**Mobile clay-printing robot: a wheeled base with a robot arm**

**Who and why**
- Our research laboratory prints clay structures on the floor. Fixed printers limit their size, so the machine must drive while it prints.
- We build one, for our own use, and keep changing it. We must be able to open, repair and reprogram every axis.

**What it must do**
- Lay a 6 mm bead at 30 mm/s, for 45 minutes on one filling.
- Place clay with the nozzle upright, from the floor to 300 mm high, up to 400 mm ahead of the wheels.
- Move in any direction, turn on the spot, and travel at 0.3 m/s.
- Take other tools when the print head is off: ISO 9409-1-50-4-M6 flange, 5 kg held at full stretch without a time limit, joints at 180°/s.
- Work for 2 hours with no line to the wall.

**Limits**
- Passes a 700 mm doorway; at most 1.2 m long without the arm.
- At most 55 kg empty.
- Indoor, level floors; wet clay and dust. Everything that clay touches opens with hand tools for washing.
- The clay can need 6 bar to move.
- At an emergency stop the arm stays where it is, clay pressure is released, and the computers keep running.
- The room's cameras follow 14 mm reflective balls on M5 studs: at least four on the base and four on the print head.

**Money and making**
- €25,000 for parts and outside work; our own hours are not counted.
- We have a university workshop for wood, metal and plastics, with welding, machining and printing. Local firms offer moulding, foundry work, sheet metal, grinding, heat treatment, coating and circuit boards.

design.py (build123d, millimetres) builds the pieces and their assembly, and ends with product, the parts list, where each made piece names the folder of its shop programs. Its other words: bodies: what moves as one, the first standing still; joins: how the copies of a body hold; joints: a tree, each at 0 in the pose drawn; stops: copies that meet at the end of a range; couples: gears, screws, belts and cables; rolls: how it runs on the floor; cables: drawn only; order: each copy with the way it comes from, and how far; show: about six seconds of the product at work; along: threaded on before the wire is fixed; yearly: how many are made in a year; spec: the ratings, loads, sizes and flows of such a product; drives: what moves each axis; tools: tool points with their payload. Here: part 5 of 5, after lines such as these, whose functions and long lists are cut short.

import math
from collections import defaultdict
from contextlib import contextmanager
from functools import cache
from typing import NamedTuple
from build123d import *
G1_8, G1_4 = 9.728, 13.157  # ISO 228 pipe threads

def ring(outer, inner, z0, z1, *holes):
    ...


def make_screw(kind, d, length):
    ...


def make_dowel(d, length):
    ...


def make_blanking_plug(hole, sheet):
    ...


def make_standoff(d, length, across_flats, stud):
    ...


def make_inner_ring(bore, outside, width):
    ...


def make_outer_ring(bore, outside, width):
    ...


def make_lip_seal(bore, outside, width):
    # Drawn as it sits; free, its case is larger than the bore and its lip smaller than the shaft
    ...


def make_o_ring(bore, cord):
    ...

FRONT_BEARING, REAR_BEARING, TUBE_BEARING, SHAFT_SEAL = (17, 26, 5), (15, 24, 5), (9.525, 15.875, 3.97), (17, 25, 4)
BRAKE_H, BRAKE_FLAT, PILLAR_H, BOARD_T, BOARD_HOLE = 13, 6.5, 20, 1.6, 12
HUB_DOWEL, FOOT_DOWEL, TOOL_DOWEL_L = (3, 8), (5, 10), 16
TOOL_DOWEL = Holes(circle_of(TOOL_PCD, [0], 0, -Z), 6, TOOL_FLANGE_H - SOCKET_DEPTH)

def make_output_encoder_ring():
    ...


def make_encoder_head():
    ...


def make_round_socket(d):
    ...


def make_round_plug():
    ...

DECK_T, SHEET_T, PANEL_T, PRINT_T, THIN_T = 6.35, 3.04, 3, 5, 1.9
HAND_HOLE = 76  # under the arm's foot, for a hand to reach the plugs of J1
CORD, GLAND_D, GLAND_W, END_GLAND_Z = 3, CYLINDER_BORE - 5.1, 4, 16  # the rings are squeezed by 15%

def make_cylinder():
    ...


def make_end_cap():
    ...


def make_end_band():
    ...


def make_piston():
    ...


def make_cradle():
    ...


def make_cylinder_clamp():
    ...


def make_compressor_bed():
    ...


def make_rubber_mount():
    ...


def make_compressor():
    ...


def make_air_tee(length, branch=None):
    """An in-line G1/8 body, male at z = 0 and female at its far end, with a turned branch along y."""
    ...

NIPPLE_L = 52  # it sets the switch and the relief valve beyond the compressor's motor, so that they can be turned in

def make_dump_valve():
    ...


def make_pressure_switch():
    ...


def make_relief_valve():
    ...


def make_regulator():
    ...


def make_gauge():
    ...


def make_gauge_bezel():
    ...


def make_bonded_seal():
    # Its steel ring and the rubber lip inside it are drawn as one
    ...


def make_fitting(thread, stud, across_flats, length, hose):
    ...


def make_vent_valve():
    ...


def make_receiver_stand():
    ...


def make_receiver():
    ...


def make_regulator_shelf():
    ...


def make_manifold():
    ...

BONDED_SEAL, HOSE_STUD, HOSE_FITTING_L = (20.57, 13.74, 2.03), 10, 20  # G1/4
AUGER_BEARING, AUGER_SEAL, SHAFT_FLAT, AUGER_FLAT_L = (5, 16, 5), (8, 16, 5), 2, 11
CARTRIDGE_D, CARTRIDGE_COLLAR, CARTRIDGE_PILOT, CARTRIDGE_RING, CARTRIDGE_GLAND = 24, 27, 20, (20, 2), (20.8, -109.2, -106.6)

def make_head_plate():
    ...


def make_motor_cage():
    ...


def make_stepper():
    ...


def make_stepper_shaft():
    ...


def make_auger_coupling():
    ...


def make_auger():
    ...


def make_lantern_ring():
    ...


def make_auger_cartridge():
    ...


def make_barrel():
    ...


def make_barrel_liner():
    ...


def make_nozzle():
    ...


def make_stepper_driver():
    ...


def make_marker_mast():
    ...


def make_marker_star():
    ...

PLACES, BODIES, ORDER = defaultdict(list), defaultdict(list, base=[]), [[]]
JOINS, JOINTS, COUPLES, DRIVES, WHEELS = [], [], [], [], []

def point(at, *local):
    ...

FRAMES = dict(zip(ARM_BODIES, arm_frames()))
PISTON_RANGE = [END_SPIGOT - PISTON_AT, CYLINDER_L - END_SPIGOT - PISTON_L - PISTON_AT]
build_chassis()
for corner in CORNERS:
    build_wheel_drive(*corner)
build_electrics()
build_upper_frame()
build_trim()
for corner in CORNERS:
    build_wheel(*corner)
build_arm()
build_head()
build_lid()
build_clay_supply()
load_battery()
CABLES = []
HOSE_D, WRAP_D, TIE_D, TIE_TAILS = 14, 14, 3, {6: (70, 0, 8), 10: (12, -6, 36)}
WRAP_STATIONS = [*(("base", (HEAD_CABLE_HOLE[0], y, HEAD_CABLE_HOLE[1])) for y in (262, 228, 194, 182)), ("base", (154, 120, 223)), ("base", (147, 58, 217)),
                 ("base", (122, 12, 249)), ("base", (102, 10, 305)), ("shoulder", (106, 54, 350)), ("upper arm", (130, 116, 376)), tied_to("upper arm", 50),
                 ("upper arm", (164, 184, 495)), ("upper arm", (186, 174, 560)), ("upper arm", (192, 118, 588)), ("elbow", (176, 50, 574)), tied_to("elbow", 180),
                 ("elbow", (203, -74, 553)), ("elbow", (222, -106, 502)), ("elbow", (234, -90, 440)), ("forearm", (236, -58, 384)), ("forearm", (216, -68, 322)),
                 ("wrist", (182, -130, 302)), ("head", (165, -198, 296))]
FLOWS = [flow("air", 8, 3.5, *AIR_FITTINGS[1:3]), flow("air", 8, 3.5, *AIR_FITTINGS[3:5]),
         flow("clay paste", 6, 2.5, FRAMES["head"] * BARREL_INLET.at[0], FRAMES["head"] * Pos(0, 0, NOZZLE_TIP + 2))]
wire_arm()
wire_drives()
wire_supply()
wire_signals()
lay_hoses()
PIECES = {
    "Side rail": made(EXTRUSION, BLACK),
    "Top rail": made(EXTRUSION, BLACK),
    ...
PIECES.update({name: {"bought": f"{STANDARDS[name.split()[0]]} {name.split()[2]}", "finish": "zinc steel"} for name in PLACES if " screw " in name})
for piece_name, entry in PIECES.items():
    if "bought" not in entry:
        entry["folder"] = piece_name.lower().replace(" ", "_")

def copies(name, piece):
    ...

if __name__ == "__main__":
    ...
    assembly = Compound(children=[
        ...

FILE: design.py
        *copies("Output encoder ring", make_output_encoder_ring()),  # Output encoder ring
        *copies("Motor encoder head", make_encoder_head()),  # Motor encoder head
        *copies("Output encoder head", make_encoder_head()),  # Output encoder head
        *copies("Pillar", make_standoff(2.5, PILLAR_H, 5, 5)),  # Pillar
        *copies("Front bearing inner ring", make_inner_ring(*FRONT_BEARING)),  # Front bearing inner ring
        *copies("Front bearing outer ring", make_outer_ring(*FRONT_BEARING)),  # Front bearing outer ring
        *copies("Rear bearing inner ring", make_inner_ring(*REAR_BEARING)),  # Rear bearing inner ring
        *copies("Rear bearing outer ring", make_outer_ring(*REAR_BEARING)),  # Rear bearing outer ring
        *copies("Tube bearing inner ring", make_inner_ring(*TUBE_BEARING)),  # Tube bearing inner ring
        *copies("Tube bearing outer ring", make_outer_ring(*TUBE_BEARING)),  # Tube bearing outer ring
        *copies("Shaft seal", make_lip_seal(*SHAFT_SEAL)),  # Shaft seal
        *copies("Foot socket", make_round_socket(12)),  # Foot socket
        *copies("Foot plug", make_round_plug()),  # Foot plug
        *copies("Bus socket", make_round_socket(12)),  # Bus socket
        *copies("Bus plug", make_round_plug()),  # Bus plug
        *copies("Blanking plug", make_blanking_plug(HAND_HOLE, DECK_T)),  # Blanking plug
        *copies("Tool socket", make_round_socket(8)),  # Tool socket
        *copies("Dowel", make_dowel(TOOL_DOWEL.d, TOOL_DOWEL_L)),  # Dowel
        *copies("Foot dowel", make_dowel(*FOOT_DOWEL)),  # Foot dowel
        *copies("Hub dowel", make_dowel(*HUB_DOWEL)),  # Hub dowel
        *copies("Head plate", make_head_plate()),  # Head plate
        *copies("Motor cage", make_motor_cage()),  # Motor cage
        *copies("Marker mast", make_marker_mast()),  # Marker mast
        *copies("Mast washer", ring(9, 4.3, 0, 0.8)),  # Mast washer
        *copies("Marker star", make_marker_star()),  # Marker star
        *copies("Barrel", make_barrel()),  # Barrel
        *copies("Barrel liner", make_barrel_liner()),  # Barrel liner
        *copies("Lantern ring", make_lantern_ring()),  # Lantern ring
        *copies("Nozzle", make_nozzle()),  # Nozzle
        *copies("Auger", make_auger()),  # Auger
        *copies("Auger cartridge", make_auger_cartridge()),  # Auger cartridge
        *copies("Cartridge seal", make_o_ring(*CARTRIDGE_RING)),  # Cartridge seal
        *copies("Auger coupling", make_auger_coupling()),  # Auger coupling
        *copies("Auger seal", make_lip_seal(*AUGER_SEAL)),  # Auger seal
        *copies("Auger bearing inner ring", make_inner_ring(*AUGER_BEARING)),  # Auger bearing inner ring
        *copies("Auger bearing outer ring", make_outer_ring(*AUGER_BEARING)),  # Auger bearing outer ring
        *copies("Stepper", make_stepper()),  # Stepper
        *copies("Stepper shaft", make_stepper_shaft()),  # Stepper shaft
        *copies("Stepper driver", make_stepper_driver()),  # Stepper driver
        *copies("Hose fitting", make_fitting(G1_4, HOSE_STUD, 22, HOSE_FITTING_L, HOSE_D)),  # Hose fitting
        *copies("Bonded seal", make_bonded_seal()),  # Bonded seal
        *copies("Clay cylinder", make_cylinder()),  # Clay cylinder
        *copies("End cap", make_end_cap()),  # End cap
        *copies("End band", make_end_band()),  # End band
        *copies("Piston", make_piston()),  # Piston
        *copies("Cylinder seal", make_o_ring(92, CORD)),  # Cylinder seal
        *copies("Cradle", make_cradle()),  # Cradle
        *copies("Cylinder clamp", make_cylinder_clamp()),  # Cylinder clamp
        *copies("Compressor bed", make_compressor_bed()),  # Compressor bed
        *copies("Receiver stand", make_receiver_stand()),  # Receiver stand
        *copies("Regulator shelf", make_regulator_shelf()),  # Regulator shelf
        *copies("Manifold", make_manifold()),  # Manifold
        *copies("Compressor", make_compressor()),  # Compressor
        *copies("Rubber mount", make_rubber_mount()),  # Rubber mount
        *copies("Extension nipple", make_air_tee(NIPPLE_L)),  # Extension nipple
        *copies("Dump valve", make_dump_valve()),  # Dump valve
        *copies("Pressure switch", make_pressure_switch()),  # Pressure switch
        *copies("Relief valve", make_relief_valve()),  # Relief valve
        *copies("Air receiver", make_receiver()),  # Air receiver
        *copies("Regulator", make_regulator()),  # Regulator
        *copies("Gauge", make_gauge()),  # Gauge
        *copies("Gauge bezel", make_gauge_bezel()),  # Gauge bezel
        *copies("Vent valve", make_vent_valve()),  # Vent valve
        *copies("Air fitting", make_fitting(G1_8, 6, 13, 16, 6)),  # Air fitting
        *copies("Insert M3", ring(4, 3, -4, 0)),  # Insert M3
        *copies("Insert M4", ring(5, 4, -6, 0)),  # Insert M4
        *copies("Insert M5", ring(6, 5, -6, 0)),  # Insert M5
        *copies("Button screw M3x6", make_screw("Button", 3, 6)),  # Button screw M3x6
        *copies("Button screw M3x12", make_screw("Button", 3, 12)),  # Button screw M3x12
        *copies("Button screw M4x6", make_screw("Button", 4, 6)),  # Button screw M4x6
        *copies("Button screw M4x8", make_screw("Button", 4, 8)),  # Button screw M4x8
        *copies("Button screw M4x10", make_screw("Button", 4, 10)),  # Button screw M4x10
        *copies("Button screw M4x12", make_screw("Button", 4, 12)),  # Button screw M4x12
        *copies("Button screw M4x16", make_screw("Button", 4, 16)),  # Button screw M4x16
        *copies("Button screw M5x8", make_screw("Button", 5, 8)),  # Button screw M5x8
        *copies("Button screw M5x10", make_screw("Button", 5, 10)),  # Button screw M5x10
        *copies("Button screw M5x12", make_screw("Button", 5, 12)),  # Button screw M5x12
        *copies("Button screw M5x16", make_screw("Button", 5, 16)),  # Button screw M5x16
        *copies("Button screw M5x30", make_screw("Button", 5, 30)),  # Button screw M5x30
        *copies("Button screw M5x35", make_screw("Button", 5, 35)),  # Button screw M5x35
        *copies("Button screw M6x16", make_screw("Button", 6, 16)),  # Button screw M6x16
        *copies("Cap screw M2.5x10", make_screw("Cap", 2.5, 10)),  # Cap screw M2.5x10
        *copies("Cap screw M2.5x18", make_screw("Cap", 2.5, 18)),  # Cap screw M2.5x18
        *copies("Cap screw M3x8", make_screw("Cap", 3, 8)),  # Cap screw M3x8
        *copies("Cap screw M3x16", make_screw("Cap", 3, 16)),  # Cap screw M3x16
        *copies("Cap screw M3x25", make_screw("Cap", 3, 25)),  # Cap screw M3x25
        *copies("Cap screw M3x30", make_screw("Cap", 3, 30)),  # Cap screw M3x30
        *copies("Cap screw M4x20", make_screw("Cap", 4, 20)),  # Cap screw M4x20
        *copies("Cap screw M5x14", make_screw("Cap", 5, 14)),  # Cap screw M5x14
        *copies("Cap screw M6x12", make_screw("Cap", 6, 12)),  # Cap screw M6x12
        *copies("Countersunk screw M3x8", make_screw("Countersunk", 3, 8)),  # Countersunk screw M3x8
        *copies("Set screw M2x4", make_screw("Set", 2, 4)),  # Set screw M2x4
        *copies("Set screw M3x4", make_screw("Set", 3, 4)),  # Set screw M3x4
        *copies("Set screw M4x6", make_screw("Set", 4, 6)),  # Set screw M4x6
        *copies("Tapping screw 3.9x16", make_screw("Tapping", 3.9, 16)),  # Tapping screw 3.9x16
    ])

product = {
    "name": "Mobile clay-printing robot",
    "yearly": 1,
    "pieces": PIECES,
    "bodies": dict(BODIES),
    "joins": JOINS,
    # The hose and the wrapped cable follow the arm to full stretch, J1 to 120 degrees each way, J4 to 90, and J3 and J6 through their ranges.
    # With the head on, the path planner keeps within their slack, as it minds the base and the floor
    "joints": JOINTS,
    "couples": COUPLES,
    "drives": DRIVES,
    "stops": [{"joint": "piston", "at": at, "between": ["Piston-1", f"End cap-{k}"]} for k, at in enumerate(PISTON_RANGE, 1)],
    "rolls": {"along": [0, -1, 0], "wheels": WHEELS},  # it also drives sideways and turns on the spot
    "tools": [{"on": "Tool flange-1", "at": point(FRAMES["head"], 0, 0, 0), "payload_kg": 5}],
    "cables": CABLES,
    "order": ORDER[0],
    "show": [
        {"move": {"J1": 0, "J2": 12, "J3": 6, "J4": 3.5, "J5": -31, "auger": 180}, "seconds": 1},
        {"move": {"J1": -64, "J2": 22, "J3": -14, "J4": -14, "J5": -21, "J6": -45, "auger": 900, "piston": -90}, "seconds": 2},
        {"move": {"J1": 16, "J2": 35, "J3": -40, "J4": 18, "J5": -8, "J6": 20, "auger": 1620, "piston": -175, "roll": -300}, "seconds": 2.5},
        {"move": {"J1": 0, "J2": 0, "J3": 0, "J4": 0, "J5": 0, "J6": 0, "roll": 0}, "seconds": 1.5},
    ],
    "spec": {"grams": 44000, "volts": 48, "loads": [{"in": "Clay cylinder-1", "bar": 9}], "flows": FLOWS},
}
